We need an autonomous water monitoring buoy for our lake research group. We'll build about 50 a year for our own campaigns and partner stations. Each takes pH, oxygen, turbidity and conductivity at least 100 mm under the surface, plus an hourly picture above water. We already stock the probes: 12 x 120 mm, PG 13.5 thread. We swap them ashore with hand tools. It also has to carry 1 kg of somebody's extra experiment underneath. It should return to station by itself at 0.8 m/s, hold within 5 m, and report over 800 m.

One person carries and launches it, so keep it under 9 kg, 600 mm across and 500 mm tall, and able to float in 250 mm of water. It must stand by itself on the shore. Power is 12.8 V, 90 W at most. I want three weeks of logging on a mooring, or one hour at full power. Allow for a 200 N mooring snatch downward, ahead or sideways, a 100 N knock on the drive or the front underside, and 200 N up on one corner when it's put down hard. It's fresh water, IP68. People swim there: the 5.6 mm child's finger of IEC 61032 mustn't reach anything that turns, and anyone beside it must be able to stop the drive by hand while it keeps logging. Nobody should be able to take the lid off from above while it's afloat.

Cost matters in a middling way: not a throwaway, not a showpiece. We have a general workshop with machining, sheet metal, welding and printing, and the usual outside suppliers for castings, mouldings, formed metal, extrusions, rubber, finishing and electronics. Choose whatever suits.

The designer's answer:

**Where the weight and the water go**

The brief pulls two ways. The probes must read at least 100 mm down, but the buoy must float in 250 mm of water and stand ashore without resting on them. So I set the heights first, from the seam under the lid.

I compare two hulls. Twin floats 600 mm long and 120 mm wide give 2 × 0.6 × 0.12 = 0.14 m² of waterplane, but the dry case then sits on a frame between them, with the battery high. A ring float about 500 mm across gives about 0.16 m², and lets the case hang through its middle with the battery low. I take the ring. An extra 1 kg sinks it 1/0.16, or about 6 mm.

The case is a well, 221 mm in bore, whose underside is 170 mm below the seam. My mass budget is 6.75 kg. A more cautious sum of the pieces comes near 7.6 kg, and I set the waterline by that: about 78 mm under the seam, an estimate to confirm afloat.

A 120 mm probe screwed in at floor level would hang too low. I raise the probe seats 66 mm inside the well, on an open bell. The tips then hang 54 mm under the floor, 146 mm below the surface. A guard reaches 65 mm under the floor, and the ground is at 86 mm, so it clears by 21 mm. Four skegs with rubber buffers take the ground, two under the thrusters and two at the bow.

**The hull**

At 50 a year the float is rotomoulded HDPE with a 4 mm wall. An injection tool this size would never pay, and two thermoformed shells would need a long watertight seam. Rotomoulding asks for generous corners, draft and a simple parting, which I put at the widest line of the rim. The six-lobed outline is free to form in that mould.

The well is spun from 2.5 mm 5052 aluminium, so it has no seam under water; a rolled tube would have a long one and a welded floor. Spinning needs anneals, so I count on soft metal, with a yield of about 65 MPa. Welding would spoil a finished sealing face, so the flange is faced last, to 2.2 mm.

The float slides up the well from below and stops under its flange. Two 4 mm 6061-T6 yokes hold it there on foam pads, and each carries a thruster and a bow skeg. They are laser cut and flat, so one shape turned over serves the other side. Each hangs on three gussets welded to the well. With 200 N up on a stern buffer, 71 mm outside the nearest gusset, the yoke sees 200 × 71 / (45 × 4²/6) = 118 MPa, about half its yield.

The extra 1 kg needs a mount of its own: strapped to the probe guard, it would have only 21 mm under it ashore. So a 4 mm plate, the carrier, lies under both yokes at the bow. The four yoke screws there hold it too, and are 4 mm longer for it. Its slots take two 25 mm straps round an experiment of up to 200 × 55 × 60 mm. The straps come with the buoy, but aren't in the model's list of pieces and have to be ordered besides. A mooring line that pulls level ahead still passes below that, and the dome's screws stay free. At ten times its weight the experiment pulls 98 N, 62 mm ahead of the carrier's rear edge. The two outer screws, 16 mm from that edge, then see 98 × 62 / (2 × 16) = 190 N each, against some 1,500 N from tightening. I choose the bow because thrust ahead lifts it by 1.8 N m, and the experiment dips it by at most 9.81 × 0.158 = 1.55 N m. At the stern the two would add up.

The mooring eye hangs on a 35 mm strut, so that its lower edge is 6 mm below the guard and a line that slopes down leads under it. A sideways 200 N acts 63 mm below the floor: 12.6 N m, or about 650 N in the M8 shank, over half of the strut's 39 mm flat. An 80 mm doubler, 5 mm thick, spreads this into the floor. I estimate some 30 MPa there, to be tested.

**Moving without catching fingers**

The submerged front is about 0.035 m². With a drag coefficient of 1, 1 m/s takes 0.5 × 1000 × 0.035 = 18 N. One thruster and a rudder would need a propeller of about 85 mm, reach deeper, and not steer at rest. Two 60 mm propellers, 300 mm apart, give 9 N each ahead and 7 N astern. Opposed, they turn the buoy with (9 + 7) × 0.15 = 2.4 N m.

Each propeller needs 0.06 N m at 4,200 rpm, and the motor is rated at 0.1, so it drives directly. The motors run flooded: no shaft seal to wear, and polymer bushes that the lake lubricates. Thrust ahead goes from a 10 mm collar into the rear bush, 9 N over 59 mm², or 0.15 MPa. Each motor takes 3.2 A, far inside its 20 A controller. The main board reads the battery's voltage and each motor's current, and caps the throttle where the two motors together take 82 W.

The nozzle, grille, tail cone and propeller are sintered PA12. Their rings and vanes would need complex tools, which 100 sets a year don't justify. The inlet gaps are 4.8 mm and the outlet ones smaller.

**Power, and getting inside**

Three weeks at an estimated 0.15 W is 76 Wh. A 12.8 V, 10 Ah lithium iron phosphate battery holds 128 Wh, so I leave out a solar panel and its wiring. The battery sits between two bent plates low in the well. An aluminium tray above it carries the main and power boards and spreads the controllers' heat; the radio board hangs in the dome.

The lid is a sintered PA12 dome, 288 mm across, which takes its bosses, seats and hollow stiffening ring in one piece. Epoxy closes its pores. Screws from above would be the easy way to hold it, but the brief rules them out. Six long stainless screws rise through flutes in the float instead, outside a 235 × 3.5 mm O-ring stretched to 240 mm. Their key sockets lie under the yokes, and grommets keep them when undone. The ring between the screws, 134 mm apart, is closed into a hollow section, except in a short bay at the camera, so that it stays flat on the seal.

A latching stop button on the dome breaks only the thruster relay's coil circuit. Logging and radio have their own fuse from the battery. The key switch beside it keeps its setting once the key is out.

Motor cables return forward through fairleads and enter by penetrators in the floor. Probe, motor and leak leads rise past the tray's straight edge, and battery leads through an open notch, so nothing is threaded through the tray. The dome's leads form one loom with 450 mm between two clips. The dome can lie beside the float still plugged in, and a pull ends at the clips.

**Putting it together**

The well is welded, faced and anodised first. The eye and anode follow, then the float, then the yokes with their finished thrusters, and the carrier; from there the buoy stands by itself. Penetrators, probe head, probes and guard come next, then battery, tray and dome. A spent probe comes out upward with the dome off, using a slotted 19 mm socket. The guard comes off for cleaning without disturbing a seal.

**Against the brief**

- Size: met, at about 500 mm across and 414 mm tall.
- Mass: met on paper, at 6.75 kg budgeted and 7.6 kg on the cautious sum. The extra 1 kg makes that 8.6 of the 9 kg allowed, too close to call. The first one gets weighed, with and without it.
- Water depth: about 178 mm. The extra 1 kg sinks the buoy 6 mm and dips the bow skegs by another 11, which makes 195 mm. Probe tips are 146 mm down. Both are met by calculation; check afloat.
- Hourly picture above water: met by calculation. The camera is 95 mm above the water, and about 74 mm with the extra 1 kg.
- Extra 1 kg underneath: met by calculation, on the carrier at the bow. An experiment 60 mm high has 54 mm under it ashore. The trim is to be checked afloat.
- Standing ashore: met, on four buffers at least 100 mm ahead and aft of the middle. The centre of mass stays within 18 mm of it, experiment included.
- Supply: not shown yet, even with the throttle cap. Two motors at 3.2 A and 0.5 A of logic make 6.9 A, or 88 W at 12.8 V. A freshly charged battery stands at about 13.3 V, where 6.9 A would make 92 W. With the motors held to 82 W, the logic adds 0.5 × 13.3 = 6.7 W, which makes 89 W. That leaves little to spare: a 2% error in the measured current would pass 90 W. So the draw at full throttle is to be measured before the first launch, both at 12.8 V and on a fresh battery, and the cap lowered if it's over.
- Endurance: 128/0.15 gives 35 days of logging, and 128/90 gives 1.4 hours at full power. The first rests on an estimated draw, to be tested. An hour at full power spends 25 days of logging.
- 0.8 m/s, station within 5 m, 800 m of radio: to be tested.
- Snatch, knocks and set-down: the yoke is met by calculation for the set-down, at 118 MPa. For the knocks, it and the carrier have still to be worked out. The well's floor, its soft wall behind the gussets, the gussets with their welds and screws, and the inserts in the nozzles and bow skegs are to be tested. 200 N downward beats the roughly 160 N of spare buoyancy, or 150 N with the extra 1 kg, so a snatch can pull the buoy under. That stays open: either the group allows a short dip, or the float must grow by about 5 litres.
- Fingers: met as drawn, 4.8 mm at the widest gap against 5.6. Whether the grille's 1.2 mm rings spread under a pushed test finger is to be tried.
- IP68: to be tested, once the group has named the depth and time. The painted seal seats on the dome need the most care.
- Stop by hand while logging: met.
- Lid closed from above: met. The camera port's four small screws are still within reach from a boat.
- Probe swap with hand tools: met, though the dome has to come off, ashore.
- Cost: not costed; it needs quotes at 50 a year. The processes need one float mould and a spinning former, and little other tooling.

Four more trade-offs are mine. A mooring line that pulls nearly level can rub on a skeg until it slopes down by about 12 degrees; it needs a chafe sleeve, which isn't in the model yet. Full thrust ahead pitches the buoy by an estimated 7 degrees. The extra 1 kg dips the bow, and the camera's view with it, by up to 6 degrees at rest; full thrust astern makes that about 12, and takes 3 of the 4.3 N m that the float can right. The magnesium anode suits fresh water only.

design.py (build123d, millimetres) builds the pieces and their assembly, and ends with product, the parts list, where each made piece names the folder of its shop programs. Its other words: bodies: what moves as one, the first standing still; joins: how the copies of a body hold; joints: a tree, each at 0 in the pose drawn; cables: drawn only; order: each copy with the way it comes from, and how far; show: about six seconds of the product at work; spins: how it spins; yearly: how many are made in a year; spec: the ratings, loads, sizes and flows of such a product; drives: what moves each axis; tools: tool points with their payload; balances: it walks, flies, swims or balances. Part 1 of 2:

FILE: design.py
"""Water monitoring buoy: a lobed float round a dry aluminium well, a dome over it, probes and two thrusters under it."""

import functools
import math

from build123d import *


# Heights are measured from the seam under the dome; the bow, with the camera, is -y.
PLAY, EDGE = 0.5, 0.5  # across a printed pilot and its seat; chamfer on turned edges

# Float
LOBES = 6
HOLLOW = (0, 0, 1, 5, 15.5, 20, 21)  # how far the rim falls back, from a lobe's tip to the middle of a hollow
FLOAT_R = 250
CREST_R, CREST_Z, RIM_R = 146, -1.2, 238  # the hollows grow from the crest out to the rim
SHOULDER = (258, -50, 15)  # corner of deck and rim: r, z, rounding
CHINE = (235, -85, 12)  # corner of rim and underside
BILGE, BELLY_R, BELLY_Z = (202, -89, 20), 156, -130
FLOAT_WALL, FLOAT_ROUND, FLOAT_DRAFT = 4, 7, 1.5
BORE_R, SEAT_ROUND = 114.5, 2.5  # the bore at the parting, and its upper edge
FLUTE_R, FLUTE_W, FLUTE_ROUND = 140, 34, 5  # how far a flute reaches, its width and its corners
PLUG_D, PLUG_AT = 12, (138, 90)  # the moulding's breather hole, at a radius and bearing

# Dome, cap and camera port
DOME_R, DOME_H, DOME_SINK = 144, 136, 3  # the sphere's centre lies just under the seam
BEAD_Z, BEAD_R, BEAD_H = 104, 1, 0.4  # the fine line round the dome: height, rounding, how far it stands out
DOME_WALL, DOME_FLANGE, DOME_BORE_R, CROWN = 3, 5, 116, 6
DOME_SCREW_R, BOSS_D = 134, 12
DOME_SCREW, DOME_SCREW_TIP, DOME_SCREW_RELIEF = (6.5, 140), 10, (3, 1.5)  # shank, M4 end and its relief
KEY_SOCKET, KEY_PILOT = (3.05, 4), (3.1, 6)  # for a 3 mm key: across and deep
BRACE_TOP, BRACE_WALL, BRACE_BAY, POWDER_HOLES = (136, 40), 2.4, 14, (12, 10)  # r and z; across; degrees; count and size
PEG_D, PEG_L, PEG_HOLE, PEG_BEARINGS = 3.5, 1.5, 4.5, (90, 210)  # the pegs end 0.7 over the float's seat
CAP_D, CAP_H, CAP_ROUND, CAP_FOOT_ROUND = 72, 22, 4, 2.5
CAP_BORE, CAP_DEPTH = 46, 19
CAP_SCREW_R, CAP_SCREWS, CAP_TAP_DEPTH, CAP_DRILL_DEPTH = 27, 3, 8, 10
PORT_Z, PORT_SIDE, PORT_ROUND, PORT_FLANGE, PORT_PITCH = 17, 21, 2.5, 3, 16
BARREL_D, BARREL_H, APERTURE_D = 16, 4, 11
PORT_BORE, PORT_EDGE, WINDOW, WINDOW_SEAT = 13, 0.3, (12.7, 2), 4.5
PORT_DEPTH, HOLDER_BORE, HOLDER_DEPTH = 17, 16, 11
PILOT_HOLE = 1.7  # in nylon, for a 2.2 tapping screw
ANTENNA_STUD, CAMERA_PLUG, LENS_L = 16, 6, 19
STERN_RISE, PANEL, BUTTON_L = 26, 4.5, 30  # seats on the back of the dome: degrees over its middle, thickness; the button's depth
STERN_SEATS = (90, 31, 16.3), (64, 31, 16.3), (116, 24, 12.3), (134, 15, 6.3)  # stop button, key switch, charging socket, vent: bearing, pad, hole
MUSHROOM, CHEEK_R, CHEEK_T, CHEEK_GAP = (30, 17), 24, 3, 32  # the stop button's head, across and high, and the cheeks that guard it

# Well
WELL_R, WELL_Z, WELL_WALL, WELL_ROUND, FLANGE_BEND = 113, -170, 2.5, 16, 5
WELL_BORE_R, FLOOR_Z = WELL_R - WELL_WALL, WELL_Z + WELL_WALL
SKIM = 0.3  # faced off the flange, for the main seal
FLANGE_T = WELL_WALL - SKIM
LUG_T, LUG_FOOT, LUG_TIP = 6, (24, 14), (3, 64)  # how far a lug stands off the wall, and up to what height
LUG_HOLES, LUG_TAP, LUG_BEARINGS = (8, 19), (9.5, 11.5), (-55, 5, 55)  # from the wall; depths of thread and drill; on the left side
KEY_SIZE, KEY_Z, WELD_ROOM = (14, 10, 6), -58, 3
STUD_D, STUD_FOOT, STUD_THREAD, POST_H, ANODE_STUD_H = 7.1, (9, 0.8), 7.5, 20, 10  # weld studs with an M5 bore, ISO 13918 IT
PENETRATOR_AT, THROUGH_THREAD = (66, 56), 14
EYE_Y, EYE_HOLE, EYE_H, EYE_CLEAR = -53, 8.5, 36, 15  # ashore the eye hangs clear of the ground
BACKING_D, BACKING_T, EYE_WASHER = 80, 5, (16, 8.4, 1.6)
STRUT_H, STRUT_D, STRUT_FOOT, EYE_SHANK = 35, 22, (40, 5, 15), 55  # foot: across, its rim's height, its cone's
ANODE_AT, ANODE, ANODE_WEB = (-60, -20), (32, 15), 5.5
LEAK_AT, LEAK_SIZE, DESICCANT_AT = (78, 30), (14, 22, 5), (-74, 30)

# O-rings, bore and cord as fitted
MAIN_SEAL, CAP_SEAL, HEAD_SEAL, PROBE_SEAL = (240, 3.5), (60, 2.5), (94, 2.5), (12, 2.5)
PORT_SEAL, EYE_SEAL, PENETRATOR_SEAL, CHARGER_SEAL, BUTTON_SEAL, SOCKET_CAP_SEAL = (15, 1.5), (9, 2), (11, 1.5), (14, 1.5), (17, 1.5), (11, 1.5)
GROOVES = {1.5: (2.1, 1.1), 2: (2.8, 1.5), 2.5: (3.3, 2), 3.5: (4.8, 2.6)}  # cord: width and depth of a face groove
MAIN_SEAL_FREE, DOVETAIL, DOVETAIL_LIP = 235, 24, 0.2  # the main seal is stretched 2% over a lip, into a half dovetail

# Yokes, one on each side
YOKE_T, YOKE_SPAN, YOKE_ROUND, YOKE_MARGIN = 4, 65, 8, 18
GROMMET_BORE, GROMMET_HOLE, GROMMET_RIM = 6, 9, (12, 1.5)
YOKE_WAIST, YOKE_KNEE_Y = (146, 10), 90  # its outer edge widens between these toward the thruster
PAD_SIZE, PAD_R, PAD_FREE, PAD_GAP, PAD_BEARINGS = (16, 40), 132, 5, 3.5, (-30, 30, 150, 210)
YOKE_Z = BELLY_Z - PAD_GAP  # its upper face

# Carrier for an extra experiment, under both yokes at the bow; its two 25 mm straps aren't drawn or listed, and are ordered besides
CARRIER_T, CARRIER_Y, CARRIER_ROUND = 4, -154, 8  # the experiment's middle lies at this y
CARRIER_EDGE = (88, -92), (88, -130), (60, -194)  # corners of its left side
STRAP_SLOT, STRAP_PITCH, CARRIER_WINDOW, KEY_WAY = (28, 5), (72, 60), (96, 40), 14  # the last clears the dome screws' grommets

# Skegs, one under each nozzle and one at the bow of each yoke, with their rubber buffers
SKEG_T, SKEG_TIP, SKEG_BOSS = 10, (10, 32), (16, 15)  # the tip's ends, aft of the nozzle's lip; the buffer's boss, across and high
BOW_SKEG_AT, BOW_SKEG_PITCH, BOW_SKEG_FLANGE, BOW_SKEG_CHORD = (130, -100), (19, 36), 9, 44
BUFFER, BUFFER_STUD = (16, 20), 10

# Thrusters, measured aft from the nozzle's lip
THRUSTER_X, THRUSTER_Y, FOOT_H, FOOT_AT, FOOT_PITCH = 150, 92, 44.5, 18, 19
THRUSTER_Z = YOKE_Z - YOKE_T - FOOT_H
NOZZLE_R, NOZZLE_L, THROAT_R, LIP_R, REBATE_R = 41, 40, 31.5, 33, 39.5
GRILLE_T, GRILLE_SCREW_R, VANES = 8, 36.5, 4
GRILLE_RINGS, GRILLE_GAP, RING_T = 5, 4.8, 1.2  # no gap passes the 5.6 mm child's finger of IEC 61032
OUTLET_RINGS, OUTLET_RING, OUTLET_VANES = ((27.7, 38), (22.3, 42)), (1.8, 9), 8  # radius and front edge of each; thickness and length
FAIRLEAD_R, FAIRLEAD_DIP, FAIRLEAD_AT = 44.5, 30, (6, 16)  # the dip is in degrees
PROP_R, PROP_PITCH, BLADES, BLADE_AT, PROP_HUB_R = 30, 36, 3, 22, 16.5
BLADE_SECTIONS = ((13, 18, 3), (19, 22, 2.3), (25, 22, 1.8), (31, 17, 1.5))  # radius, chord, thickness
BELL_AT, BELL_R, BELL_FACE, BELL_END, BELL_PILOT, PROP_SCREW_R = 18, 14, 5, 44, (8, 3), 8.5
SHAFT_D, SHAFT_END, BUSH, END_PLAY = 5, 64, (7, 8, 11, 1), 0.1  # bush: outside, length, flange, its thickness
STATOR_AT, STATOR_R = BELL_AT + BELL_FACE + END_PLAY + BUSH[3], 11
BASE_AT, BASE_END, BASE_R, MOTOR_SCREW_R, LEAD_R = 46, 56, 15, 11, 10.5
HUB_R, HUB_END, TAIL_END, SCREW_SEAT, COLLAR_ROOM = 17.5, 60, 80, 6, (6.5, 10)
COLLAR, LEAD_BOSS, MOTOR_CABLE = (10, 6), (6, 3), 4.5

# Probe head and guard, for standard 12 x 120 probes with a PG 13.5 thread (DIN 40430)
HEAD_Y, HEAD_D, HEAD_T, HEAD_SCREW_R = 46, 105, 15, 42
OPENING_D, HEAD_SPIGOT, HEAD_PILOT, HEAD_BORE, HEAD_ROOF = 68, 80, 2, 58, 22
HEAD_TAP, GUARD_TAP, GUARD_HOLE, WASHER = (10.6, 12), (9.5, 11), 5.2, (9, 4.3, 0.8)  # depths of thread and drill
PROBES, PROBE_R, PROBE_D, PROBE_L, PROBE_TOP = 4, 20, 12, 120, 60  # a slotted 19 mm socket, 30 across, goes down over each by itself
PG_THREAD, PG_CORE, PG_TAP_DEPTH, PG_DEPTH, PROBE_NOSE = (20.4, 1.411), 19, 11.8, 14, (18, 4.5)
PROBE_HOLE, PROBE_GLAND, PROBE_SEAT = 12.2, (16, 3.4), HEAD_SPIGOT - PG_DEPTH
GUARD_D, GUARD_H, GUARD_WALL, GUARD_SLOTS = 72, 50, 3, 12
HEAD_SPIGOT_D, GUARD_PILOT_D = OPENING_D - PLAY, GUARD_D - 2 * GUARD_WALL - PLAY

# Battery and tray
SHEET, BEND_R = 1.5, 1.5
BATTERY, BATTERY_Y, BATTERY_LEAD = (151, 65, 94), -30, (70, -24)
CRADLE_Z, PILLAR_H, SPACER_H, PILLAR_PITCH = FLOOR_Z + POST_H, 100, 20, (116, 78)
PLATE_SIZE, PLATE_ROUND, PLATE_HOLE, LIP_H, RELIEF = (131, 93), 6, 6, 16, 2
END_LIP, SIDE_LIP = (BATTERY[0] / 2 + 0.75, 30), (BATTERY[1] / 2 + 0.75, 56)  # inner face, width
CUSHION = (90, 36, 4)
BATTERY_Z, BATTERY_TOP = CRADLE_Z + SHEET + (PILLAR_H - BATTERY[2]) / 2, CRADLE_Z + 2 * SHEET + PILLAR_H
TRAY_Z, TRAY_D, TRAY_EDGE, TRAY_NOTCH = BATTERY_TOP + SPACER_H, 215, 22, 16  # it ends at a straight edge, ahead of the probes
TRAY_BAY = (66, 15)  # a bay in that edge lets the probes' socket pass: its width and its y
ESC_AT, ESC_SIZE, ESC_PITCH, ESC_LUG, ESC_SOCKET = (76, -12), (24, 44, 10), 52, 2, (12, 6)
WHIP_AT, WHIP_FOOT, WHIP = (-76, -58), (14, 8), (8, 85)

# The dome's loom and its two clips, one in the dome and one over the tray
CLIP_BORE, CLIP_WALL, CLIP_W, CLIP_TAB, CLIP_REACH = 10, 2, 12, 1.6, 13  # the reach is from its screw to the loom's middle
CLIP_POST_H, DOME_CLIP_BEARING, DOME_CLIP_Z, DOME_CLIP_BOSS = 50, 160, 92, 14
LOOM_R = 3  # the five leads lie on this circle

# Circuit boards, with their sockets (x, y, height)
BOARD_T, BOARD_ROUND, BOARD_INSET, BOARD_HOLE, STANDOFF_H = 1.6, 3, 5, 3.2, 12
MAIN_BOARD, MAIN_Y = (100, 56), -13
POWER_BOARD, POWER_Y, FUSE_AT, FUSE_PEG = (100, 52), -69, (22, -19), 2.4
RADIO_BOARD, RADIO_Z, RADIO_HOLE = (70, 60), 108, 8
BOARD_Z = TRAY_Z + STANDOFF_H
MAIN_SOCKETS = {"power": (-27, -22, 6), "camera": (-8, -22, 6), "radio": (22, -22, 6), "left": (44, 2, 6), "right": (-44, 2, 6), "leak": (33, 22, 6),
                "whip": (11, 7, 3), **{f"probe {k + 1}": (21 - 14 * k, 22, 6) for k in range(PROBES)}}
POWER_SOCKETS = {"battery": (38, -4, 16), "left": (22.5, 21, 10), "right": (9.5, 21, 10), "main": (-25, 21, 6), "charger": (-43, -10, 7), "button": (-43, 6, 6),
                 "switch": (-33, -8, 6)}
RADIO_SOCKETS = {"main": (0, -24, 6), "gnss": (-11, 14, 2), "lora": (11, 14, 2)}
POWER_LEAD = ["+5V", "GND", "RUN", "VBAT", "AMPS_L", "AMPS_R", "BLINK", "READY"]  # the cores of the lead from the power board to the main board
RADIO_LEAD = ["+3V3", "GND", "SDA", "SCL", "LORA_CS", "MOSI", "SCK", "MISO", "LORA_IRQ", "GNSS_TX", "GNSS_RX", "LORA_RESET"]  # the cores of the radio board's lead

SEAM_Z = -WELL_Z + STRUT_H + EYE_H + EYE_CLEAR  # over the lowest points, the four buffers
SOLE_Z = BUFFER[1] - SEAM_Z  # the skegs' lower ends
TRIM_Y = 2.5  # the centre of mass lies this far aft, within 2 mm of the centre of buoyancy

# Standard parts
CLEAR, WIDE = {2: 2.4, 3: 3.4, 4: 4.5, 5: 5.5}, {3: 3.6, 4: 4.8}  # ISO 273 medium, and coarse for a printed or welded mate
SOCKET_HEADS = {2: (3.8, 2, 1.5), 3: (5.5, 3, 2.5), 4: (7, 4, 3)}  # ISO 4762: across, high, key
BUTTON_HEADS = {3: (5.7, 1.65, 2), 5: (9.5, 2.75, 3)}  # ISO 7380
TAPPING_HEADS = {2.2: (4.2, 1.8)}
INSERTS = {2: (3.2, 4), 3: (4, 6), 4: (5.6, 8), 5: (6.4, 9.5)}  # heat-set: the hole that its maker asks for, and the length
INSERT_HEADS = {4: (7.9, 1.1)}  # the dome's have a head, which bears on the well's flange
CLINCH_HOLE = 4.2

UP = (Align.CENTER, Align.CENTER, Align.MIN)
DOWN = (Align.CENTER, Align.CENTER, Align.MAX)


def polar(r, bearing):
    return r * math.cos(math.radians(bearing)), r * math.sin(math.radians(bearing))


def circle_of(r, count, start=0, centre=(0, 0)):
    return [tuple(c + v for c, v in zip(centre, polar(r, start + 360 * k / count))) for k in range(count)]


def corners_of(width, depth, centre=(0, 0)):
    return [(centre[0] + i * width / 2, centre[1] + j * depth / 2) for i, j in ((1, 1), (-1, 1), (-1, -1), (1, -1))]


def board_holes(size, y=0):
    return corners_of(size[0] - 2 * BOARD_INSET, size[1] - 2 * BOARD_INSET, (0, y))


def radial(r, bearing, z):
    """The plane on a round wall that looks outward, with its y upward."""
    return Plane((*polar(r, bearing), z), x_dir=polar(1, bearing + 90), z_dir=polar(1, bearing))


def on_dome(bearing):
    """The plane of a seat on the back of the dome, looking outward."""
    way = Vector(*polar(math.cos(math.radians(STERN_RISE)), bearing), math.sin(math.radians(STERN_RISE)))
    return Plane(way * (DOME_R + 0.5) - Vector(0, 0, DOME_SINK), x_dir=polar(1, bearing + 90), z_dir=way)


DOME_SCREWS = circle_of(DOME_SCREW_R, LOBES)
DOME_PEGS = [polar(DOME_SCREW_R, bearing) for bearing in PEG_BEARINGS]
ALL_LUGS = [*LUG_BEARINGS, *(180 - bearing for bearing in LUG_BEARINGS)]
YOKE_SCREWS = [polar(WELL_R + out, bearing) for bearing in ALL_LUGS for out in LUG_HOLES]
CARRIER_SCREWS = [at for at in YOKE_SCREWS if at[1] < -90]  # the four at the bow hold the carrier too, and are longer
PENETRATOR_PLACES = [(side * PENETRATOR_AT[0], PENETRATOR_AT[1]) for side in (1, -1)]
FOOT_SCREWS = [p for side in (1, -1) for p in corners_of(FOOT_PITCH, FOOT_PITCH, (side * THRUSTER_X, THRUSTER_Y + FOOT_AT))]
BOW_SKEGS = [(side * BOW_SKEG_AT[0], BOW_SKEG_AT[1]) for side in (1, -1)]
BOW_SKEG_SCREWS = [p for at in BOW_SKEGS for p in corners_of(*BOW_SKEG_PITCH, at)]
SOLE_AT = sum(SKEG_TIP) / 2
BUFFER_PLACES = [*((side * THRUSTER_X, THRUSTER_Y + SOLE_AT) for side in (1, -1)), *BOW_SKEGS]
GRILLE_SCREWS = circle_of(GRILLE_SCREW_R, VANES, 45)
MOTOR_SCREWS = circle_of(MOTOR_SCREW_R, 2, 90)
PROP_SCREWS = circle_of(PROP_SCREW_R, 2)
HEAD_SCREWS, GUARD_SCREWS = circle_of(HEAD_SCREW_R, 4, 45), circle_of(HEAD_SCREW_R, 4)
PROBE_PLACES = circle_of(PROBE_R, PROBES, 45)
PILLARS = corners_of(*PILLAR_PITCH, (0, BATTERY_Y))
CLIP_POST_AT = PILLARS[1]
CLIP_POST_R, TRAY_CLIP_BEARING = math.hypot(*CLIP_POST_AT), math.degrees(math.atan2(CLIP_POST_AT[1], CLIP_POST_AT[0]))
TRAY_CLIP_Z, DOME_CLIP_AT = TRAY_Z + SHEET + CLIP_POST_H, polar(CLIP_POST_R, DOME_CLIP_BEARING)
BATTERY_RISER = (BATTERY_LEAD[0], BATTERY_Y + BATTERY_LEAD[1])
STANDOFFS = board_holes(MAIN_BOARD, MAIN_Y) + board_holes(POWER_BOARD, POWER_Y)
ESC_SCREWS = [(side * ESC_AT[0], ESC_AT[1] + end * ESC_PITCH / 2) for side in (1, -1) for end in (1, -1)]
CAP_HOLES = circle_of(CAP_SCREW_R, CAP_SCREWS, 90)
PORT_HOLES = corners_of(PORT_PITCH, PORT_PITCH)
PORT = radial(DOME_R, -90, PORT_Z)
CAMERA = radial(DOME_R - PORT_DEPTH, -90, PORT_Z).rotated((0, 0, 180))
BUTTON, SWITCH, CHARGER, VENT = (on_dome(seat[0]) for seat in STERN_SEATS)
FOOT = radial(FOOT_H, 90, FOOT_AT)
SOLE = radial(THRUSTER_Z - SOLE_Z, -90, SOLE_AT)


def outline(*corners, plane=Plane.XZ):
    """A sketch through corners (r, z) or (r, z, rounding), to be revolved or extruded."""
    with BuildSketch(plane) as sketch:
        Polygon(*[corner[:2] for corner in corners], align=None)
        for corner in corners:
            if len(corner) > 2:
                fillet(sketch.vertices().sort_by_distance((*corner[:2], 0))[0], corner[2])
    return sketch.sketch


def groove(seal):
    """The room of an O-ring's face groove, under z = 0."""
    width, depth = GROOVES[seal[1]]
    with BuildPart() as room:
        Cylinder(seal[0] / 2 + width, depth, align=DOWN)
        Cylinder(seal[0] / 2, depth, align=DOWN, mode=Mode.SUBTRACT)
    return room.part


def insert_hole(d):
    """The room of a heat-set insert, under z = 0, with its lead-in."""
    r, depth = INSERTS[d][0] / 2, INSERTS[d][1] + 2
    with BuildPart() as room:
        revolve(outline((0, 0), (0, -depth), (r, -depth), (r, -0.3), (r + 0.3, 0)), Axis.Z)
        if d in INSERT_HEADS:
            Cylinder(INSERT_HEADS[d][0] / 2, INSERT_HEADS[d][1], align=DOWN)
    return room.part


def below(x, y, z):
    """A place on a face that looks down."""
    return Location((x, y, z), (180, 0, 0))


# ---------------------------------------------------------------- float

@functools.cache
def float_line():
    """Deck, rim and belly through a lobe's tip, run on past the crest and the belly's flat."""
    crest, belly, bends = Vector(CREST_R, CREST_Z), Vector(BELLY_R, BELLY_Z), (SHOULDER, CHINE, BILGE)
    shoulder, chine, bilge = (Vector(r, z) for r, z, _ in bends)
    with BuildLine() as line:
        FilletPolyline(crest + (crest - shoulder) * 0.08, shoulder, chine, bilge, belly + (belly - bilge) * 0.1, radius=[bend[2] for bend in bends])
    return line.wire()


def parting_z():
    """The height at which the rim is widest."""
    return float_line().edges().filter_by(GeomType.CIRCLE).sort_by(Axis.Y)[-1].arc_center.Y


def lobed_section(r, z, share):
    """A level outline of the float; share says how much of the hollows' depth it has."""
    fall = (HOLLOW[:-1] + HOLLOW[:0:-1]) * LOBES
    points = [Vector(*polar(r - share * depth, 90 + 360 * k / len(fall)), z) for k, depth in enumerate(fall)]
    return Face(Wire([Edge.make_spline(points, periodic=True, parameters=list(range(len(points) + 1)))]))


@functools.cache
def float_body(wall=0):
    """The float as one solid; with a wall, the room inside it."""
    sections, rows = [], 44
    for k in range(rows + 1):
        on, way = float_line().position_at(k / rows), float_line().tangent_at(k / rows)
        sections.append(lobed_section(on.X + wall * way.Y, on.Y - wall * way.X, min(1, (on.X - CREST_R) / (RIM_R - CREST_R))))
    seat_z, near, far = -FLANGE_T - wall, BORE_R - 1, CREST_R + 30
    with BuildPart() as body:
        loft(sections)
        # Seat for the well's flange, and the belly's flat
        revolve(outline((0, 20), (0, BELLY_Z - 20), (far, BELLY_Z - 20), (far, BELLY_Z + wall), (near, BELLY_Z + wall), (near, seat_z), (DOME_R + 0.5, seat_z), (far, seat_z + 9),
                        (far, 20)), Axis.Z, mode=Mode.SUBTRACT)
        # The bore's flutes pass over the well's lugs, take its two keys, and are the way of the dome's screws
        with BuildSketch(Plane.XY.offset(parting_z()), mode=Mode.PRIVATE) as bore:
            Circle(BORE_R + wall)
            with PolarLocations(FLUTE_R / 2 + wall, LOBES):
                Rectangle(FLUTE_R + 2, FLUTE_W + 2 * wall)
            Circle(FLUTE_R + wall, mode=Mode.INTERSECT)
            for r, rounding in ((BORE_R, FLOAT_ROUND + 4 - wall), (FLUTE_R, FLUTE_ROUND + wall)):
                fillet([v for v in bore.vertices() if abs(Vector(v).length - r - wall) < 0.01 and abs(v.Y) > 1], rounding)
        for way in (1, -1):
            extrude(bore.sketch, 80, dir=(0, 0, way), taper=-FLOAT_DRAFT, mode=Mode.SUBTRACT)
        for end, r in ((0, FLOAT_ROUND), (-1, SEAT_ROUND)):
            if r > wall:
                fillet(body.faces().filter_by(Plane.XY).sort_by(Axis.Z)[end].inner_wires()[0].edges(), r - wall)
    return body.part


def make_float():
    with BuildPart() as part:
        add(float_body())
        add(float_body(FLOAT_WALL), mode=Mode.SUBTRACT)
        # The melt fills the sharp inner corner between each flute and the deck
        with Locations((0, 0, -FLANGE_T - FLOAT_WALL)), PolarLocations(CREST_R, LOBES):
            Box(FLOAT_WALL + 2, FLUTE_W, 1.3)
        with Locations((*polar(*PLUG_AT), BELLY_Z - 1)):
            Cylinder(PLUG_D / 2, FLOAT_WALL + 2, align=UP, mode=Mode.SUBTRACT)
    return part.part


def make_float_plug():
    with BuildPart() as part:
        Cylinder(PLUG_D / 2, FLOAT_WALL, align=UP)
        Cylinder(PLUG_D / 2 + 3, 1.5, align=DOWN)
    return part.part


# ---------------------------------------------------------------- dome

def dome_section(r, bottom, top):
    with BuildSketch(Plane.XZ) as sketch:
        with Locations((0, -DOME_SINK)):
            Circle(r)
        with Locations((0, bottom)):
            Rectangle(r + 1, top - bottom, align=Align.MIN, mode=Mode.INTERSECT)
    return sketch.sketch


def dome_brace():
    """Closes the dome's flange into a hollow ring, which keeps it flat on the seal between the screws"""
    top_r, top_z = BRACE_TOP
    with BuildPart() as brace:
        # A bay is left for the camera, with a wall one degree thick on each side
        start = -90 + BRACE_BAY / 2
        revolve(outline((DOME_BORE_R, DOME_FLANGE), (DOME_R - DOME_WALL / 2, DOME_FLANGE), BRACE_TOP, plane=Plane.XZ.rotated((0, 0, start))), Axis.Z, 360 - BRACE_BAY)
        revolve(outline((DOME_BORE_R + BRACE_WALL, DOME_FLANGE), (DOME_R, DOME_FLANGE), (top_r + BRACE_WALL, top_z), plane=Plane.XZ.rotated((0, 0, start + 1))), Axis.Z, 358 - BRACE_BAY,
                mode=Mode.SUBTRACT)
        count, d = POWDER_HOLES
        with Locations([radial((DOME_BORE_R + top_r) / 2, 360 * (k + 0.5) / count, top_z / 2) for k in range(count)]):
            Cylinder(d / 2, top_r - DOME_BORE_R, mode=Mode.SUBTRACT)
    return brace.part


def make_dome():
    room_r = DOME_R - DOME_WALL
    with BuildPart() as part:
        revolve(dome_section(DOME_R, 0, DOME_H), Axis.Z)
        bead_rise = math.degrees(math.asin((BEAD_Z + DOME_SINK) / DOME_R))
        bead_r, bead_z = polar(DOME_R + BEAD_H - BEAD_R, bead_rise)
        with Locations((0, 0, bead_z - DOME_SINK)):
            Torus(bead_r, BEAD_R)
        revolve(dome_section(room_r, DOME_FLANGE, DOME_H - CROWN), Axis.Z, mode=Mode.SUBTRACT)
        Cylinder(DOME_BORE_R, DOME_FLANGE, align=UP, mode=Mode.SUBTRACT)
        add(dome_brace())
        with BuildSketch(Plane.XY.offset(1)):
            with PolarLocations(DOME_SCREW_R, LOBES):
                Circle(BOSS_D / 2)
                Rectangle(room_r - DOME_SCREW_R + 0.5, BOSS_D, align=(Align.MIN, Align.CENTER))
        extrude(amount=INSERTS[4][1] + 4)
        # Posts for the radio board
        with Locations([(x, y, RADIO_Z) for x, y in board_holes(RADIO_BOARD)]):
            Cylinder(4, DOME_H - CROWN - RADIO_Z + 1, align=UP)
        # Boss for the loom's clip
        with Locations((*DOME_CLIP_AT, DOME_CLIP_Z)):
            boss = Cylinder(DOME_CLIP_BOSS / 2, DOME_H - DOME_CLIP_Z, align=UP, mode=Mode.PRIVATE)
        add(boss & revolve(dome_section(DOME_R - DOME_WALL / 2, 0, DOME_H), Axis.Z, mode=Mode.PRIVATE))
        # Flat seats at the stern, well over the water, for the stop button, the key switch, the charging socket and the vent
        for bearing, pad, hole in STERN_SEATS:
            with Locations(on_dome(bearing)):
                Cylinder(pad / 2, PANEL, align=DOWN)
                Hole(hole / 2, PANEL + 1)
        # Two cheeks, as high as the stop button, take a glancing knock; fingers reach it from above and below to release it
        with BuildSketch(BUTTON.offset(-PANEL)):
            Circle(CHEEK_R + CHEEK_T)
            Circle(CHEEK_R, mode=Mode.SUBTRACT)
            Rectangle(CHEEK_GAP, 2 * (CHEEK_R + CHEEK_T), mode=Mode.SUBTRACT)
        cheeks = extrude(amount=PANEL + MUSHROOM[1], mode=Mode.PRIVATE)
        add([cheek.fillet(1, cheek.faces().sort_by(BUTTON.location.z_axis)[-1].edges()) for cheek in cheeks.solids()])
        # Upright pad for the port, with the camera behind it
        with BuildSketch(PORT):
            RectangleRounded(PORT_SIDE + 1, PORT_SIDE + 1, PORT_ROUND + 0.5)
        extrude(amount=-PORT_DEPTH)
        with Locations((0, PORT_DEPTH - DOME_R, 1)):
            Box(PORT_SIDE - 6, PORT_DEPTH - 2, PORT_Z, align=(Align.CENTER, Align.MAX, Align.MIN))
        with Locations(PORT):
            Cylinder(PORT_BORE / 2, PORT_DEPTH, align=DOWN, mode=Mode.SUBTRACT)
        with Locations(CAMERA):
            Cylinder(HOLDER_BORE / 2, HOLDER_DEPTH, align=DOWN, mode=Mode.SUBTRACT)
        # Pilot for the cap, which is also the antenna's seat
        with Locations((0, 0, DOME_H)):
            Cylinder((CAP_BORE - PLAY) / 2, HEAD_PILOT, align=UP)
            add(groove(CAP_SEAL), mode=Mode.SUBTRACT)
        chamfer(part.edges().group_by(Axis.Z)[-1], 0.5)
        with Locations((0, 0, DOME_H)):
            Hole(6.25, CROWN + 1)
            with Locations(CAP_HOLES):
                Hole(CLEAR[3] / 2, CROWN + 1)
        # The main seal's groove, whose undercut wall draws the stretched ring up into it, and two pegs that locate the dome on the well one way round
        width, depth = GROOVES[MAIN_SEAL[1]]
        lip_r, outer_r = MAIN_SEAL[0] / 2 + DOVETAIL_LIP, MAIN_SEAL[0] / 2 + width
        revolve(outline((lip_r, 0), (outer_r, 0), (outer_r, depth), (lip_r - depth * math.tan(math.radians(DOVETAIL)), depth)), Axis.Z, mode=Mode.SUBTRACT)
        with Locations(DOME_PEGS):
            Cone(PEG_D / 2 - 0.3, PEG_D / 2, PEG_L, align=DOWN)
        with Locations([below(x, y, 0) for x, y in DOME_SCREWS]):
            add(insert_hole(4), mode=Mode.SUBTRACT)
        with Locations([below(x, y, RADIO_Z) for x, y in board_holes(RADIO_BOARD)]):
            add(insert_hole(3), mode=Mode.SUBTRACT)
        with Locations(below(*DOME_CLIP_AT, DOME_CLIP_Z)):
            add(insert_hole(5), mode=Mode.SUBTRACT)
        with Locations(CAMERA), Locations(PORT_HOLES):
            add(insert_hole(2), mode=Mode.SUBTRACT)
        # The port's screws cut their own thread in blind holes, outside its seal
        with Locations(PORT), Locations(PORT_HOLES):
            Hole(PILOT_HOLE / 2, 8)
    return part.part


def make_dome_screw():
    """Rises through a flute to the dome, so that its key socket lies in view under the yoke, whose grommet keeps it when it is undone"""
    r, length = DOME_SCREW[0] / 2, DOME_SCREW[1]
    neck_r, neck = DOME_SCREW_RELIEF[0] / 2, DOME_SCREW_RELIEF[1]
    with BuildPart() as part:
        revolve(outline((0, -DOME_SCREW_TIP), (2 - EDGE, -DOME_SCREW_TIP), (2, EDGE - DOME_SCREW_TIP), (2, -neck), (neck_r, -neck), (neck_r, 0), (r - 0.2, 0), (r, 0.2),
                        (r, length - EDGE), (r - EDGE, length), (0, length)), Axis.Z)
        with Locations((0, 0, length)):
            Hole(KEY_PILOT[0] / 2, KEY_PILOT[1])
        extrude(hexagon(KEY_SOCKET[0], Plane.XY.offset(length)), -KEY_SOCKET[1], mode=Mode.SUBTRACT)
    return part.part


def make_cap():
    r, bore = CAP_D / 2, CAP_BORE / 2
    with BuildPart() as part:
        revolve(outline((0, CAP_DEPTH), (bore, CAP_DEPTH), (bore, EDGE), (bore + EDGE, 0), (r, 0, CAP_FOOT_ROUND), (r, CAP_H, CAP_ROUND), (0, CAP_H)), Axis.Z)
        with Locations(CAP_HOLES):
            Cylinder(1.5, CAP_TAP_DEPTH, align=UP, mode=Mode.SUBTRACT)
            Cylinder(1.25, CAP_DRILL_DEPTH, align=UP, mode=Mode.SUBTRACT)
    return part.part


def make_port_bezel():
    """The window lies on a shoulder in front, the lens enters from behind, and the flange closes hard on the dome over an O-ring."""
    front = PORT_FLANGE + BARREL_H
    with BuildPart() as part:
        with BuildSketch():
            RectangleRounded(PORT_SIDE, PORT_SIDE, PORT_ROUND)
            with Locations(PORT_HOLES):
                Circle(CLEAR[2] / 2, mode=Mode.SUBTRACT)
        extrude(amount=PORT_FLANGE)
        Cylinder(BARREL_D / 2, front, align=UP)
        with Locations((0, 0, front)):
            CounterBoreHole(APERTURE_D / 2, PORT_BORE / 2, front - WINDOW_SEAT)
        chamfer(part.edges().group_by(Axis.Z)[-1], PORT_EDGE)
        Cylinder(PORT_BORE / 2, PORT_FLANGE, align=UP, mode=Mode.SUBTRACT)
        with Locations(below(0, 0, 0)):
            add(groove(PORT_SEAL), mode=Mode.SUBTRACT)
    return part.part


# ---------------------------------------------------------------- well

def well_inside():
    """Corners of the well's inner face as it is spun, from the middle of the floor to the rim."""
    return (0, FLOOR_Z), (WELL_BORE_R, FLOOR_Z, WELL_ROUND - WELL_WALL), (WELL_BORE_R, SKIM, FLANGE_BEND + WELL_WALL), (DOME_R, SKIM)


def well_holes():
    """Each hole of the well: the plane on which it starts, and its diameter."""
    floor = [((0, HEAD_Y), OPENING_D), *(((x, HEAD_Y + y), CLEAR[4]) for x, y in HEAD_SCREWS), ((0, EYE_Y), EYE_HOLE), *((at, 10.2) for at in PENETRATOR_PLACES)]
    flange = [*((at, WIDE[4]) for at in DOME_SCREWS), *((at, PEG_HOLE) for at in DOME_PEGS)]
    return [*((Plane(below(*at, WELL_Z)), d) for at, d in floor), *((Plane((*at, SKIM)), d) for at, d in flange)]


def make_well():
    with BuildPart() as part:
        revolve(outline(*well_inside(), (DOME_R, -FLANGE_T), (WELL_R, -FLANGE_T, FLANGE_BEND), (WELL_R, WELL_Z, WELL_ROUND), (0, WELL_Z)), Axis.Z)
        for plane, d in well_holes():
            with Locations(plane):
                Hole(d / 2, WELL_WALL + 1)
        # The flange is faced flat once all is welded on
        Cylinder(DOME_R + 1, 2 * SKIM, align=UP, mode=Mode.SUBTRACT)
    return part.part


def make_key():
    """Welded to the well by its square end; the two stand against opposite sides of their flutes and keep the float from turning."""
    with BuildPart() as part:
        with BuildSketch() as flat:
            Rectangle(*KEY_SIZE[:2], align=(Align.MIN, Align.CENTER))
            fillet(flat.vertices().group_by(Axis.X)[-1], 3)
        extrude(amount=KEY_SIZE[2])
    return part.part


def make_lug():
    """An upright gusset, welded to the well along its long edge, which spreads a yoke's leverage over the wall. It stands beside a dome screw in its flute, and has two tapped holes in its foot"""
    with BuildPart() as part:
        extrude(outline((0, 0), (LUG_FOOT[0], 0), (*LUG_FOOT, 10), (*LUG_TIP, 2), (0, LUG_TIP[1]), plane=Plane.XY), LUG_T)
        with Locations([Location((out, 0, LUG_T / 2), (-90, 0, 0)) for out in LUG_HOLES]):
            Cylinder(1.5, LUG_TAP[0], align=UP, mode=Mode.SUBTRACT)
            Cylinder(1.25, LUG_TAP[1], align=UP, mode=Mode.SUBTRACT)
    return part.part


def make_eye_strut():
    """Brings the mooring eye down under the guard and the thrusters, so that the line leads clear of them and of the skegs; each end takes an O-ring"""
    width, depth = GROOVES[EYE_SEAL[1]]
    foot_r, rim, cone, r = STRUT_FOOT[0] / 2, *STRUT_FOOT[1:], STRUT_D / 2
    with BuildPart() as part:
        revolve(outline((0, 0), (foot_r - EDGE, 0), (foot_r, EDGE), (foot_r, rim), (r, cone), (r, STRUT_H - EDGE), (r - EDGE, STRUT_H), (0, STRUT_H)), Axis.Z)
        with Locations(below(0, 0, 0), (0, 0, STRUT_H)):
            CounterBoreHole(EYE_HOLE / 2, EYE_SEAL[0] / 2 + width, depth)
    return part.part


def make_yoke():
    """Holds the float up against the well's flange and carries one thruster and one bow skeg, with which it comes off; turned over, it serves the other side."""
    side, end = THRUSTER_X + YOKE_MARGIN, THRUSTER_Y + FOOT_AT + YOKE_MARGIN
    horn = end / math.tan(math.radians(YOKE_SPAN))
    edge = [(horn, -end), (YOKE_WAIST[0], -end), YOKE_WAIST, (side, YOKE_KNEE_Y), (side, end), (horn, end)]
    with BuildPart() as part:
        with BuildSketch():
            add(outline((0, 0), *((*corner, YOKE_ROUND) for corner in edge), plane=Plane.XY))
            # The inner edge lies against the well; its notches clear the lugs' welds
            Circle(WELL_R + 1, mode=Mode.SUBTRACT)
            with Locations([Location(polar(WELL_R, bearing), bearing) for bearing in LUG_BEARINGS]):
                RectangleRounded(2 * WELD_ROOM, LUG_T + 4 * WELD_ROOM, 1.5, mode=Mode.SUBTRACT)
            for places, d in ((YOKE_SCREWS + FOOT_SCREWS + BOW_SKEG_SCREWS, WIDE[3]), (DOME_SCREWS, GROMMET_HOLE)):
                with Locations(places):
                    Circle(d / 2, mode=Mode.SUBTRACT)
        extrude(amount=YOKE_T)
    return part.part


def make_carrier():
    """Carries an extra experiment on two straps, ahead of the well, where its weight offsets the pitch of thrust ahead"""
    with BuildPart() as part:
        with BuildSketch():
            add(outline(*((-x, y, CARRIER_ROUND) for x, y in CARRIER_EDGE), *((x, y, CARRIER_ROUND) for x, y in CARRIER_EDGE[::-1]), plane=Plane.XY))
            Circle(WELL_R + 1, mode=Mode.SUBTRACT)
            with Locations((0, CARRIER_Y)):
                RectangleRounded(*CARRIER_WINDOW, 6, mode=Mode.SUBTRACT)
            with Locations(corners_of(*STRAP_PITCH, (0, CARRIER_Y))):
                SlotOverall(*STRAP_SLOT, mode=Mode.SUBTRACT)
            for places, d in ((CARRIER_SCREWS, WIDE[3]), (DOME_SCREWS, KEY_WAY)):
                with Locations(places):
                    Circle(d / 2, mode=Mode.SUBTRACT)
        extrude(amount=CARRIER_T)
    return part.part


def make_pad(length, width, thickness):
    with BuildPart() as part:
        with BuildSketch():
            RectangleRounded(length, width, 3)
        extrude(amount=thickness)
    return part.part


def make_float_pad():
    return make_pad(*PAD_SIZE, PAD_FREE)


def make_backing_plate():
    """A doubler, welded all round to the dry side of the floor, which spreads the mooring's leverage out to the stiff bend at the wall"""
    with BuildPart() as part:
        with BuildSketch():
            Circle(BACKING_D / 2)
            Circle(EYE_HOLE / 2, mode=Mode.SUBTRACT)
        extrude(amount=BACKING_T)
    return part.part


def skeg_boss():
    """The boss of a skeg's buffer, under z = 0, where it runs out into the fin."""
    r, high = SKEG_BOSS[0] / 2, SKEG_BOSS[1]
    with BuildPart() as boss:
        revolve(outline((0, 0), (r - EDGE, 0), (r, -EDGE), (r, -high + 4, 6), (SKEG_T / 2 - 1, -high), (0, -high)), Axis.Z)
    return boss.part


def make_bow_skeg():
    """A fin under the yoke's bow, which fends the ground off the mooring eye, the probes' guard and the thruster behind it"""
    high = YOKE_Z - YOKE_T - SOLE_Z
    with BuildPart() as part:
        for z, chord in ((-BOW_SKEG_FLANGE, BOW_SKEG_CHORD), (-high, SKEG_TIP[1] - SKEG_TIP[0])):
            with BuildSketch(Plane.XY.offset(z)):
                SlotOverall(chord, SKEG_T, rotation=90)
        loft()
        with BuildSketch():
            RectangleRounded(BOW_SKEG_PITCH[0] + 10, BOW_SKEG_CHORD + 8, 5)
        extrude(amount=-BOW_SKEG_FLANGE)
        fillet(part.faces().filter_by(Plane.XY).sort_by(Axis.Z)[1].inner_wires()[0].edges(), 3)
        with Locations(corners_of(*BOW_SKEG_PITCH)):
            add(insert_hole(3), mode=Mode.SUBTRACT)
        with Locations(below(0, 0, -high)):
            add(skeg_boss())
            add(insert_hole(5), mode=Mode.SUBTRACT)
    return part.part


# ---------------------------------------------------------------- thruster: z runs aft along the shaft, y up to the foot

def make_nozzle():
    sleeve_r, wall_r, keel = BASE_R + PLAY / 2, THROAT_R + 2, THRUSTER_Z - SOLE_Z
    with BuildPart() as part:
        revolve(outline((LIP_R, 0), (REBATE_R - 0.4, 0), (REBATE_R, 0.4), (REBATE_R, 2), (NOZZLE_R, 2), (NOZZLE_R, 8, 30), (THROAT_R + 3.5, NOZZLE_L, 1), (THROAT_R + 1, NOZZLE_L, 1),
                        (THROAT_R, 30, 40), (THROAT_R, 8, 15)), Axis.Z)
        # Seat of the motor, on swept vanes, with rings that keep fingers out
        revolve(outline((sleeve_r + 0.6, BASE_AT), (HUB_R, BASE_AT), (HUB_R, HUB_END - 2), (HUB_R - 1.5, HUB_END - 2), (HUB_R - 1.5, HUB_END), (COLLAR_ROOM[0], HUB_END),
                        (COLLAR_ROOM[0], BASE_END), (sleeve_r, BASE_END), (sleeve_r, BASE_AT + 0.6)), Axis.Z)
        vane = extrude(outline((wall_r, NOZZLE_L - 9), (wall_r, NOZZLE_L - 1), (HUB_R - 1, HUB_END - 3), (HUB_R - 1, BASE_AT + 1.5)), 1, both=True, mode=Mode.PRIVATE)
        with PolarLocations(0, OUTLET_VANES, 180 / OUTLET_VANES):
            add(vane)
        for r, front in OUTLET_RINGS:
            with Locations((0, 0, front)):
                add(make_round(2 * r + OUTLET_RING[0], 2 * r - OUTLET_RING[0], OUTLET_RING[1]))
        # The motor's cable leaves straight aft through a slot and returns by a fairlead; with both on each side, one nozzle serves left and right
        with BuildSketch(Plane.XY.offset(BASE_END)):
            SlotCenterToCenter(2 * LEAD_R, LEAD_BOSS[0] + 2 * PLAY)
        extrude(amount=HUB_END - BASE_END, mode=Mode.SUBTRACT)
        with BuildSketch(Plane.XY.offset(FAIRLEAD_AT[0])), Locations(polar(FAIRLEAD_R, -FAIRLEAD_DIP), polar(FAIRLEAD_R, 180 + FAIRLEAD_DIP)):
            Circle(MOTOR_CABLE / 2 + 3.5)
            Circle(MOTOR_CABLE / 2 + PLAY, mode=Mode.SUBTRACT)
        extrude(amount=FAIRLEAD_AT[1] - FAIRLEAD_AT[0])
        # The skeg takes the ground in the shallows; ashore the buoy stands on the buffers of its four skegs
        extrude(outline((-wall_r - 1, 3), (1 - NOZZLE_R, 3), (-keel, SKEG_TIP[0], 4), (-keel, SKEG_TIP[1], 4), (-wall_r - 1, NOZZLE_L - 2), plane=Plane.YZ), SKEG_T / 2, both=True)
        with Locations(SOLE):
            add(skeg_boss())
            add(insert_hole(5), mode=Mode.SUBTRACT)
        with Locations([(x, y, HUB_END) for x, y in MOTOR_SCREWS]):
            Hole(CLEAR[3] / 2, HUB_END - BASE_END)
        with Locations(GRILLE_SCREWS):
            Cylinder(PILOT_HOLE / 2, 9.5, align=UP, mode=Mode.SUBTRACT)
        with BuildSketch(FOOT):
            RectangleRounded(FOOT_PITCH + 10, FOOT_PITCH + 10, 5)
        extrude(amount=THROAT_R + 1 - FOOT_H)
        with Locations(FOOT), Locations(corners_of(FOOT_PITCH, FOOT_PITCH)):
            add(insert_hole(3), mode=Mode.SUBTRACT)
    return part.part


def make_grille():
    skirt_r = REBATE_R + PLAY / 2
    with BuildPart() as part:
        revolve(outline((LIP_R, -GRILLE_T, 1), (NOZZLE_R, -GRILLE_T, 1), (NOZZLE_R, 1.8), (skirt_r, 1.8), (skirt_r, 0), (LIP_R, 0)), Axis.Z)
        for k in range(1, GRILLE_RINGS + 1):
            r = LIP_R - k * (GRILLE_GAP + RING_T)
            revolve(outline((r, -GRILLE_T, 0.5), (r + RING_T, -GRILLE_T, 0.5), (r + RING_T, 0), (r, 0)), Axis.Z)
        with PolarLocations(0, VANES, 45):
            Box(LIP_R + 1.5, 2, GRILLE_T, align=(Align.MIN, Align.CENTER, Align.MAX))
        with Locations(GRILLE_SCREWS):
            Hole(1.3, GRILLE_T + 1)
    return part.part


def bullet(r, base, tip):
    """Half the section of a round nose of radius r, from z = base to its tip."""
    with BuildSketch(Plane.XZ) as sketch:
        with Locations((0, base)):
            Ellipse(r, abs(tip - base))
            Rectangle(r + 1, abs(tip - base) + 1, align=(Align.MIN, Align.MIN if tip > base else Align.MAX), mode=Mode.INTERSECT)
    return sketch.sketch


def make_tail_cone():
    with BuildPart() as part:
        revolve(bullet(HUB_R, HUB_END, TAIL_END), Axis.Z)
        with Locations((0, 0, HUB_END)):
            Cylinder(HUB_R, 1.8, align=DOWN)
            Cylinder(HUB_R - 1.5 + PLAY / 2, 1.8, align=DOWN, mode=Mode.SUBTRACT)
            Cylinder(*COLLAR_ROOM, align=UP, mode=Mode.SUBTRACT)
            with Locations((LEAD_R, 0)):
                Cylinder(MOTOR_CABLE / 2 + PLAY / 2, TAIL_END - HUB_END, align=UP, mode=Mode.SUBTRACT)
            with Locations(MOTOR_SCREWS):
                Cylinder(CLEAR[3] / 2, SCREW_SEAT, align=UP, mode=Mode.SUBTRACT)
        with Locations([(x, y, HUB_END + SCREW_SEAT) for x, y in MOTOR_SCREWS]):
            Cylinder(3.2, TAIL_END - HUB_END, align=UP, mode=Mode.SUBTRACT)
        # Water flushes the rear bush and leaves by the tip
        with Locations((0, 0, TAIL_END)):
            Hole(2)
    return part.part


def make_propeller(hand):
    """Three blades of constant pitch on a hub that covers the motor's bell; hand is 1 for right-handed."""
    with BuildPart() as blade:
        for r, chord, thickness in BLADE_SECTIONS:
            with BuildSketch(Plane.YZ.offset(r)), Locations((0, BLADE_AT)):
                SlotOverall(chord, thickness, rotation=hand * math.degrees(math.atan(PROP_PITCH / (2 * math.pi * r))))
        loft()
        Cylinder(PROP_R, BELL_END, align=UP, mode=Mode.INTERSECT)
    with BuildPart() as part:
        revolve(bullet(PROP_HUB_R, BELL_AT - 4, 3), Axis.Z)
        with Locations((0, 0, BELL_AT - 4)):
            Cylinder(PROP_HUB_R, BELL_END - BELL_AT + 2, align=UP)
        with PolarLocations(0, BLADES):
            add(blade.part)
        pilot_r, bell_r, floor = (BELL_PILOT[0] + PLAY) / 2, BELL_R + PLAY / 2, BELL_AT - BELL_PILOT[1] - 0.5
        revolve(outline((0, floor), (pilot_r, floor), (pilot_r, BELL_AT), (bell_r, BELL_AT), (bell_r, BELL_END - 3), (bell_r + 1.2, BELL_END), (0, BELL_END)), Axis.Z, mode=Mode.SUBTRACT)
        with Locations([(x, y, BELL_AT) for x, y in PROP_SCREWS]):
            Cylinder(CLEAR[3] / 2, SCREW_SEAT, align=DOWN, mode=Mode.SUBTRACT)
        with Locations([(x, y, BELL_AT - SCREW_SEAT) for x, y in PROP_SCREWS]):
            Cylinder(3.2, BELL_AT, align=DOWN, mode=Mode.SUBTRACT)
    return part.part


def make_left_propeller():
    return make_propeller(1)


def make_right_propeller():
    return make_propeller(-1)

def make_stator():
    with BuildPart() as part:
        revolve(outline((BUSH[0] / 2, STATOR_AT), (STATOR_R, STATOR_AT, 2), (STATOR_R, BASE_AT), (BASE_R, BASE_AT), (BASE_R, BASE_END - 0.5), (BASE_R - 0.5, BASE_END),
                        (BUSH[0] / 2, BASE_END)), Axis.Z)
        with Locations((LEAD_R, 0, BASE_END)):
            Cylinder(LEAD_BOSS[0] / 2, LEAD_BOSS[1], align=UP)
        with Locations([(x, y, BASE_END) for x, y in MOTOR_SCREWS]):
            Hole(1.5, 8)
    return part.part


def make_rotor():
    r, pilot_r, inside = SHAFT_D / 2, BELL_PILOT[0] / 2, BELL_AT + BELL_FACE
    with BuildPart() as part:
        revolve(outline((0, BELL_AT - BELL_PILOT[1]), (pilot_r, BELL_AT - BELL_PILOT[1], 0.5), (pilot_r, BELL_AT), (BELL_R, BELL_AT, 0.8), (BELL_R, BELL_END), (STATOR_R + 0.5, BELL_END),
                        (STATOR_R + 0.5, inside), (r, inside), (r, SHAFT_END - 0.5), (r - 0.5, SHAFT_END), (0, SHAFT_END)), Axis.Z)
        with Locations([(x, y, BELL_AT) for x, y in PROP_SCREWS]):
            Hole(1.5, BELL_FACE)
    return part.part


def make_bush():
    with BuildPart() as part:
        Cylinder(BUSH[2] / 2, BUSH[3], align=UP)
        Cylinder(BUSH[0] / 2, BUSH[1] - BUSH[3], align=DOWN)
        Hole((SHAFT_D + 0.06) / 2)  # running fit on the shaft
    return part.part


def make_collar():
    with BuildPart() as part:
        Cylinder(COLLAR[0] / 2, COLLAR[1], align=UP)
        Hole(SHAFT_D / 2)
        with Locations(radial(0, 0, COLLAR[1] / 2)):
            Cylinder(1.5, COLLAR[0], align=UP, mode=Mode.SUBTRACT)
    return part.part


# ---------------------------------------------------------------- probes

def make_probe_head():
    """A bell, open to the lake, whose roof holds the probes up inside the well. Screws from the dry side, inside its seal, draw its flange hard on to the floor; the guard has blind holes of its own."""
    r, spigot_r, pilot_r, bore_r = HEAD_D / 2, HEAD_SPIGOT_D / 2, GUARD_PILOT_D / 2, HEAD_BORE / 2
    bottom, roof = -HEAD_T - HEAD_PILOT, HEAD_SPIGOT - HEAD_ROOF
    with BuildPart() as part:
        revolve(outline((0, roof), (bore_r, roof), (bore_r, bottom + EDGE), (bore_r + EDGE, bottom), (pilot_r - EDGE, bottom), (pilot_r, bottom + EDGE), (pilot_r, -HEAD_T), (r - EDGE, -HEAD_T),
                        (r, EDGE - HEAD_T), (r, -EDGE), (r - EDGE, 0), (spigot_r, 0), (spigot_r, HEAD_SPIGOT - EDGE), (spigot_r - EDGE, HEAD_SPIGOT), (0, HEAD_SPIGOT)), Axis.Z)
        # Ports PG 13.5, each with the gland of an O-ring under its seat
        with Locations([(x, y, HEAD_SPIGOT) for x, y in PROBE_PLACES]):
            Hole(PG_THREAD[0] / 2, PG_TAP_DEPTH)
            CounterBoreHole(PROBE_HOLE / 2, PG_CORE / 2, PG_DEPTH, HEAD_ROOF)
        with Locations([(x, y, PROBE_SEAT) for x, y in PROBE_PLACES]):
            CounterSinkHole(PROBE_GLAND[0] / 2, PROBE_GLAND[0] / 2 + 0.4, PROBE_GLAND[1], 90)
        add(groove(HEAD_SEAL), mode=Mode.SUBTRACT)
        for places, (tapped, drilled) in (([Pos(x, y) for x, y in HEAD_SCREWS], HEAD_TAP), ([below(x, y, -HEAD_T) for x, y in GUARD_SCREWS], GUARD_TAP)):
            with Locations(places):
                Cylinder(2, tapped, align=DOWN, mode=Mode.SUBTRACT)
                Cylinder(1.65, drilled, align=DOWN, mode=Mode.SUBTRACT)
    return part.part


def make_guard():
    r, bore_r = GUARD_D / 2, GUARD_D / 2 - GUARD_WALL
    with BuildPart() as part:
        revolve(outline((0, -GUARD_H), (r, -GUARD_H, 5), (r, -GUARD_WALL), (HEAD_D / 2, -GUARD_WALL, 1), (HEAD_D / 2, 0), (bore_r + 0.5, 0), (bore_r, -0.5),
                        (bore_r, GUARD_WALL - GUARD_H, 2), (0, GUARD_WALL - GUARD_H)), Axis.Z)
        with BuildSketch([radial(r + 1, 360 * k / GUARD_SLOTS + 180 / GUARD_SLOTS, -GUARD_H / 2) for k in range(GUARD_SLOTS)]):
            SlotOverall(GUARD_H - 14, 9, rotation=90)
        extrude(amount=-GUARD_WALL - 3, mode=Mode.SUBTRACT)
        with Locations((0, 0, -GUARD_H)), Locations((0, 0), PROBE_PLACES):
            Hole(5, GUARD_WALL + 1)
        with Locations(GUARD_SCREWS):
            Hole(GUARD_HOLE / 2, GUARD_WALL + 1)
    return part.part


def make_probe(tip):
    """A standard probe, which is screwed down until its nose seats at z = 0; the tip tells its kind."""
    with BuildPart() as part:
        Cylinder(PROBE_NOSE[0] / 2, PROBE_TOP, align=UP)
        with Locations((0, 0, PROBE_NOSE[1])):
            Cylinder(PG_THREAD[0] / 2, PG_DEPTH + 1 - PROBE_NOSE[1], align=UP)
        extrude(hexagon(19, Plane.XY.offset(PG_DEPTH + 1)), 8)
        Cylinder(PROBE_D / 2, PROBE_L - 8 * (tip == "bulb"), align=DOWN)
        chamfer(part.edges().group_by(Axis.Z)[0], 1)
        with Locations((0, 0, -PROBE_L)):
            if tip == "bulb":
                with Locations((0, 0, 4.5)):
                    Sphere(4.5)
            elif tip == "membrane":
                Hole(4, 1)
            elif tip == "fork":
                Box(4, PROBE_D, 20, mode=Mode.SUBTRACT)
            else:
                with Locations((0, 0, 9)):
                    Cylinder(2.5, PROBE_D + 1, rotation=(90, 0, 0), mode=Mode.SUBTRACT)
    return part.part


# ---------------------------------------------------------------- battery, tray and boards

def plate_base():
    """The flat middle of a battery plate, notched for the side lips and their reliefs."""
    reach = SIDE_LIP[0] - BEND_R - 1
    with BuildSketch() as sketch:
        RectangleRounded(*PLATE_SIZE, PLATE_ROUND)
        with GridLocations(0, 2 * reach + 20, 1, 2):
            RectangleRounded(SIDE_LIP[1] + 2 * RELIEF, 20, RELIEF / 2, mode=Mode.SUBTRACT)
        with Locations(corners_of(*PILLAR_PITCH)):
            Circle(PLATE_HOLE / 2, mode=Mode.SUBTRACT)
    return sketch.sketch


def make_battery_plate():
    with BuildPart() as part:
        extrude(plate_base(), SHEET)
        for (inner, width), plane in ((END_LIP, Plane.XZ), (SIDE_LIP, Plane.YZ)):
            outer = inner + SHEET
            extrude(outline((-outer, LIP_H), (-outer, 0, BEND_R + SHEET), (outer, 0, BEND_R + SHEET), (outer, LIP_H), (inner, LIP_H), (inner, SHEET, BEND_R), (-inner, SHEET, BEND_R),
                            (-inner, LIP_H), plane=plane), width / 2, both=True)
    return part.part


def make_battery_pad():
    return make_pad(*CUSHION)


def make_tray():
    """Every lead from below passes its straight edge or its open notch, so that it goes in and out with nothing to thread."""
    with BuildPart() as part:
        with BuildSketch() as flat:
            Circle(TRAY_D / 2)
            with Locations((0, TRAY_EDGE)):
                Rectangle(TRAY_D, TRAY_D / 2, align=(Align.CENTER, Align.MIN), mode=Mode.SUBTRACT)
            SlotCenterPoint((TRAY_D / 2, BATTERY_RISER[1]), BATTERY_RISER, TRAY_NOTCH, mode=Mode.SUBTRACT)
            with Locations((0, TRAY_BAY[1])):
                Rectangle(TRAY_BAY[0], TRAY_D / 2, align=(Align.CENTER, Align.MIN), mode=Mode.SUBTRACT)
            fillet([v for v in flat.vertices() if v.Y > 1 or Vector(v).length > TRAY_D / 2 - 0.1 and v.Y < -1], 3)
            for places, d in ((PILLARS, PLATE_HOLE), ([WHIP_AT], 6.5), (STANDOFFS + ESC_SCREWS, CLINCH_HOLE)):
                with Locations(places):
                    Circle(d / 2, mode=Mode.SUBTRACT)
        extrude(amount=SHEET)
    return part.part


def make_board(size, hole=0, hole_at=(0, 0)):
    with BuildPart() as part:
        with BuildSketch():
            RectangleRounded(*size, BOARD_ROUND)
            with Locations(board_holes(size)):
                Circle(BOARD_HOLE / 2, mode=Mode.SUBTRACT)
            if hole:
                with Locations(hole_at):
                    Circle(hole / 2, mode=Mode.SUBTRACT)
        extrude(amount=BOARD_T)
    return part.part


def make_main_board():
    return make_board(MAIN_BOARD)


def make_power_board():
    return make_board(POWER_BOARD, FUSE_PEG, FUSE_AT)


def make_radio_board():
    return make_board(RADIO_BOARD, RADIO_HOLE)


# ---------------------------------------------------------------- bought units

def hexagon(across, plane=Plane.XY):
    with BuildSketch(plane) as sketch:
        RegularPolygon(across / 2, 6, major_radius=False)
    return sketch.sketch


def make_battery():
    with BuildPart() as part:
        Box(*BATTERY, align=UP)
        fillet(part.edges().filter_by(Axis.Z), 4)
    return part.part


def make_controller():
    with BuildPart() as part:
        Box(*ESC_SIZE, align=UP)
        fillet(part.edges().filter_by(Axis.Z), 2)
        with BuildSketch():
            SlotCenterToCenter(ESC_PITCH, 9, rotation=90)
            with Locations(circle_of(ESC_PITCH / 2, 2, 90)):
                Circle(CLEAR[3] / 2, mode=Mode.SUBTRACT)
        extrude(amount=ESC_LUG)
        with Locations((0, ESC_SOCKET[0], ESC_SIZE[2])):
            Box(13, 6, ESC_SOCKET[1], align=UP)  # keyed socket for the motor
    return part.part


def make_camera():
    """A board camera with an M12 x 0.5 lens, which looks along -z."""
    with BuildPart() as part:
        with BuildSketch():
            RectangleRounded(PORT_SIDE - 1, PORT_SIDE - 1, 2)
            with Locations(PORT_HOLES):
                Circle(1.1, mode=Mode.SUBTRACT)
        extrude(amount=BOARD_T)
        Box(12, 5, CAMERA_PLUG, align=UP)
        Cylinder(7.5, 10, align=DOWN)
        Cylinder(6, LENS_L, align=DOWN)
        with Locations((0, 0, -LENS_L)):
            Hole(3.5, 0.8)
    return part.part
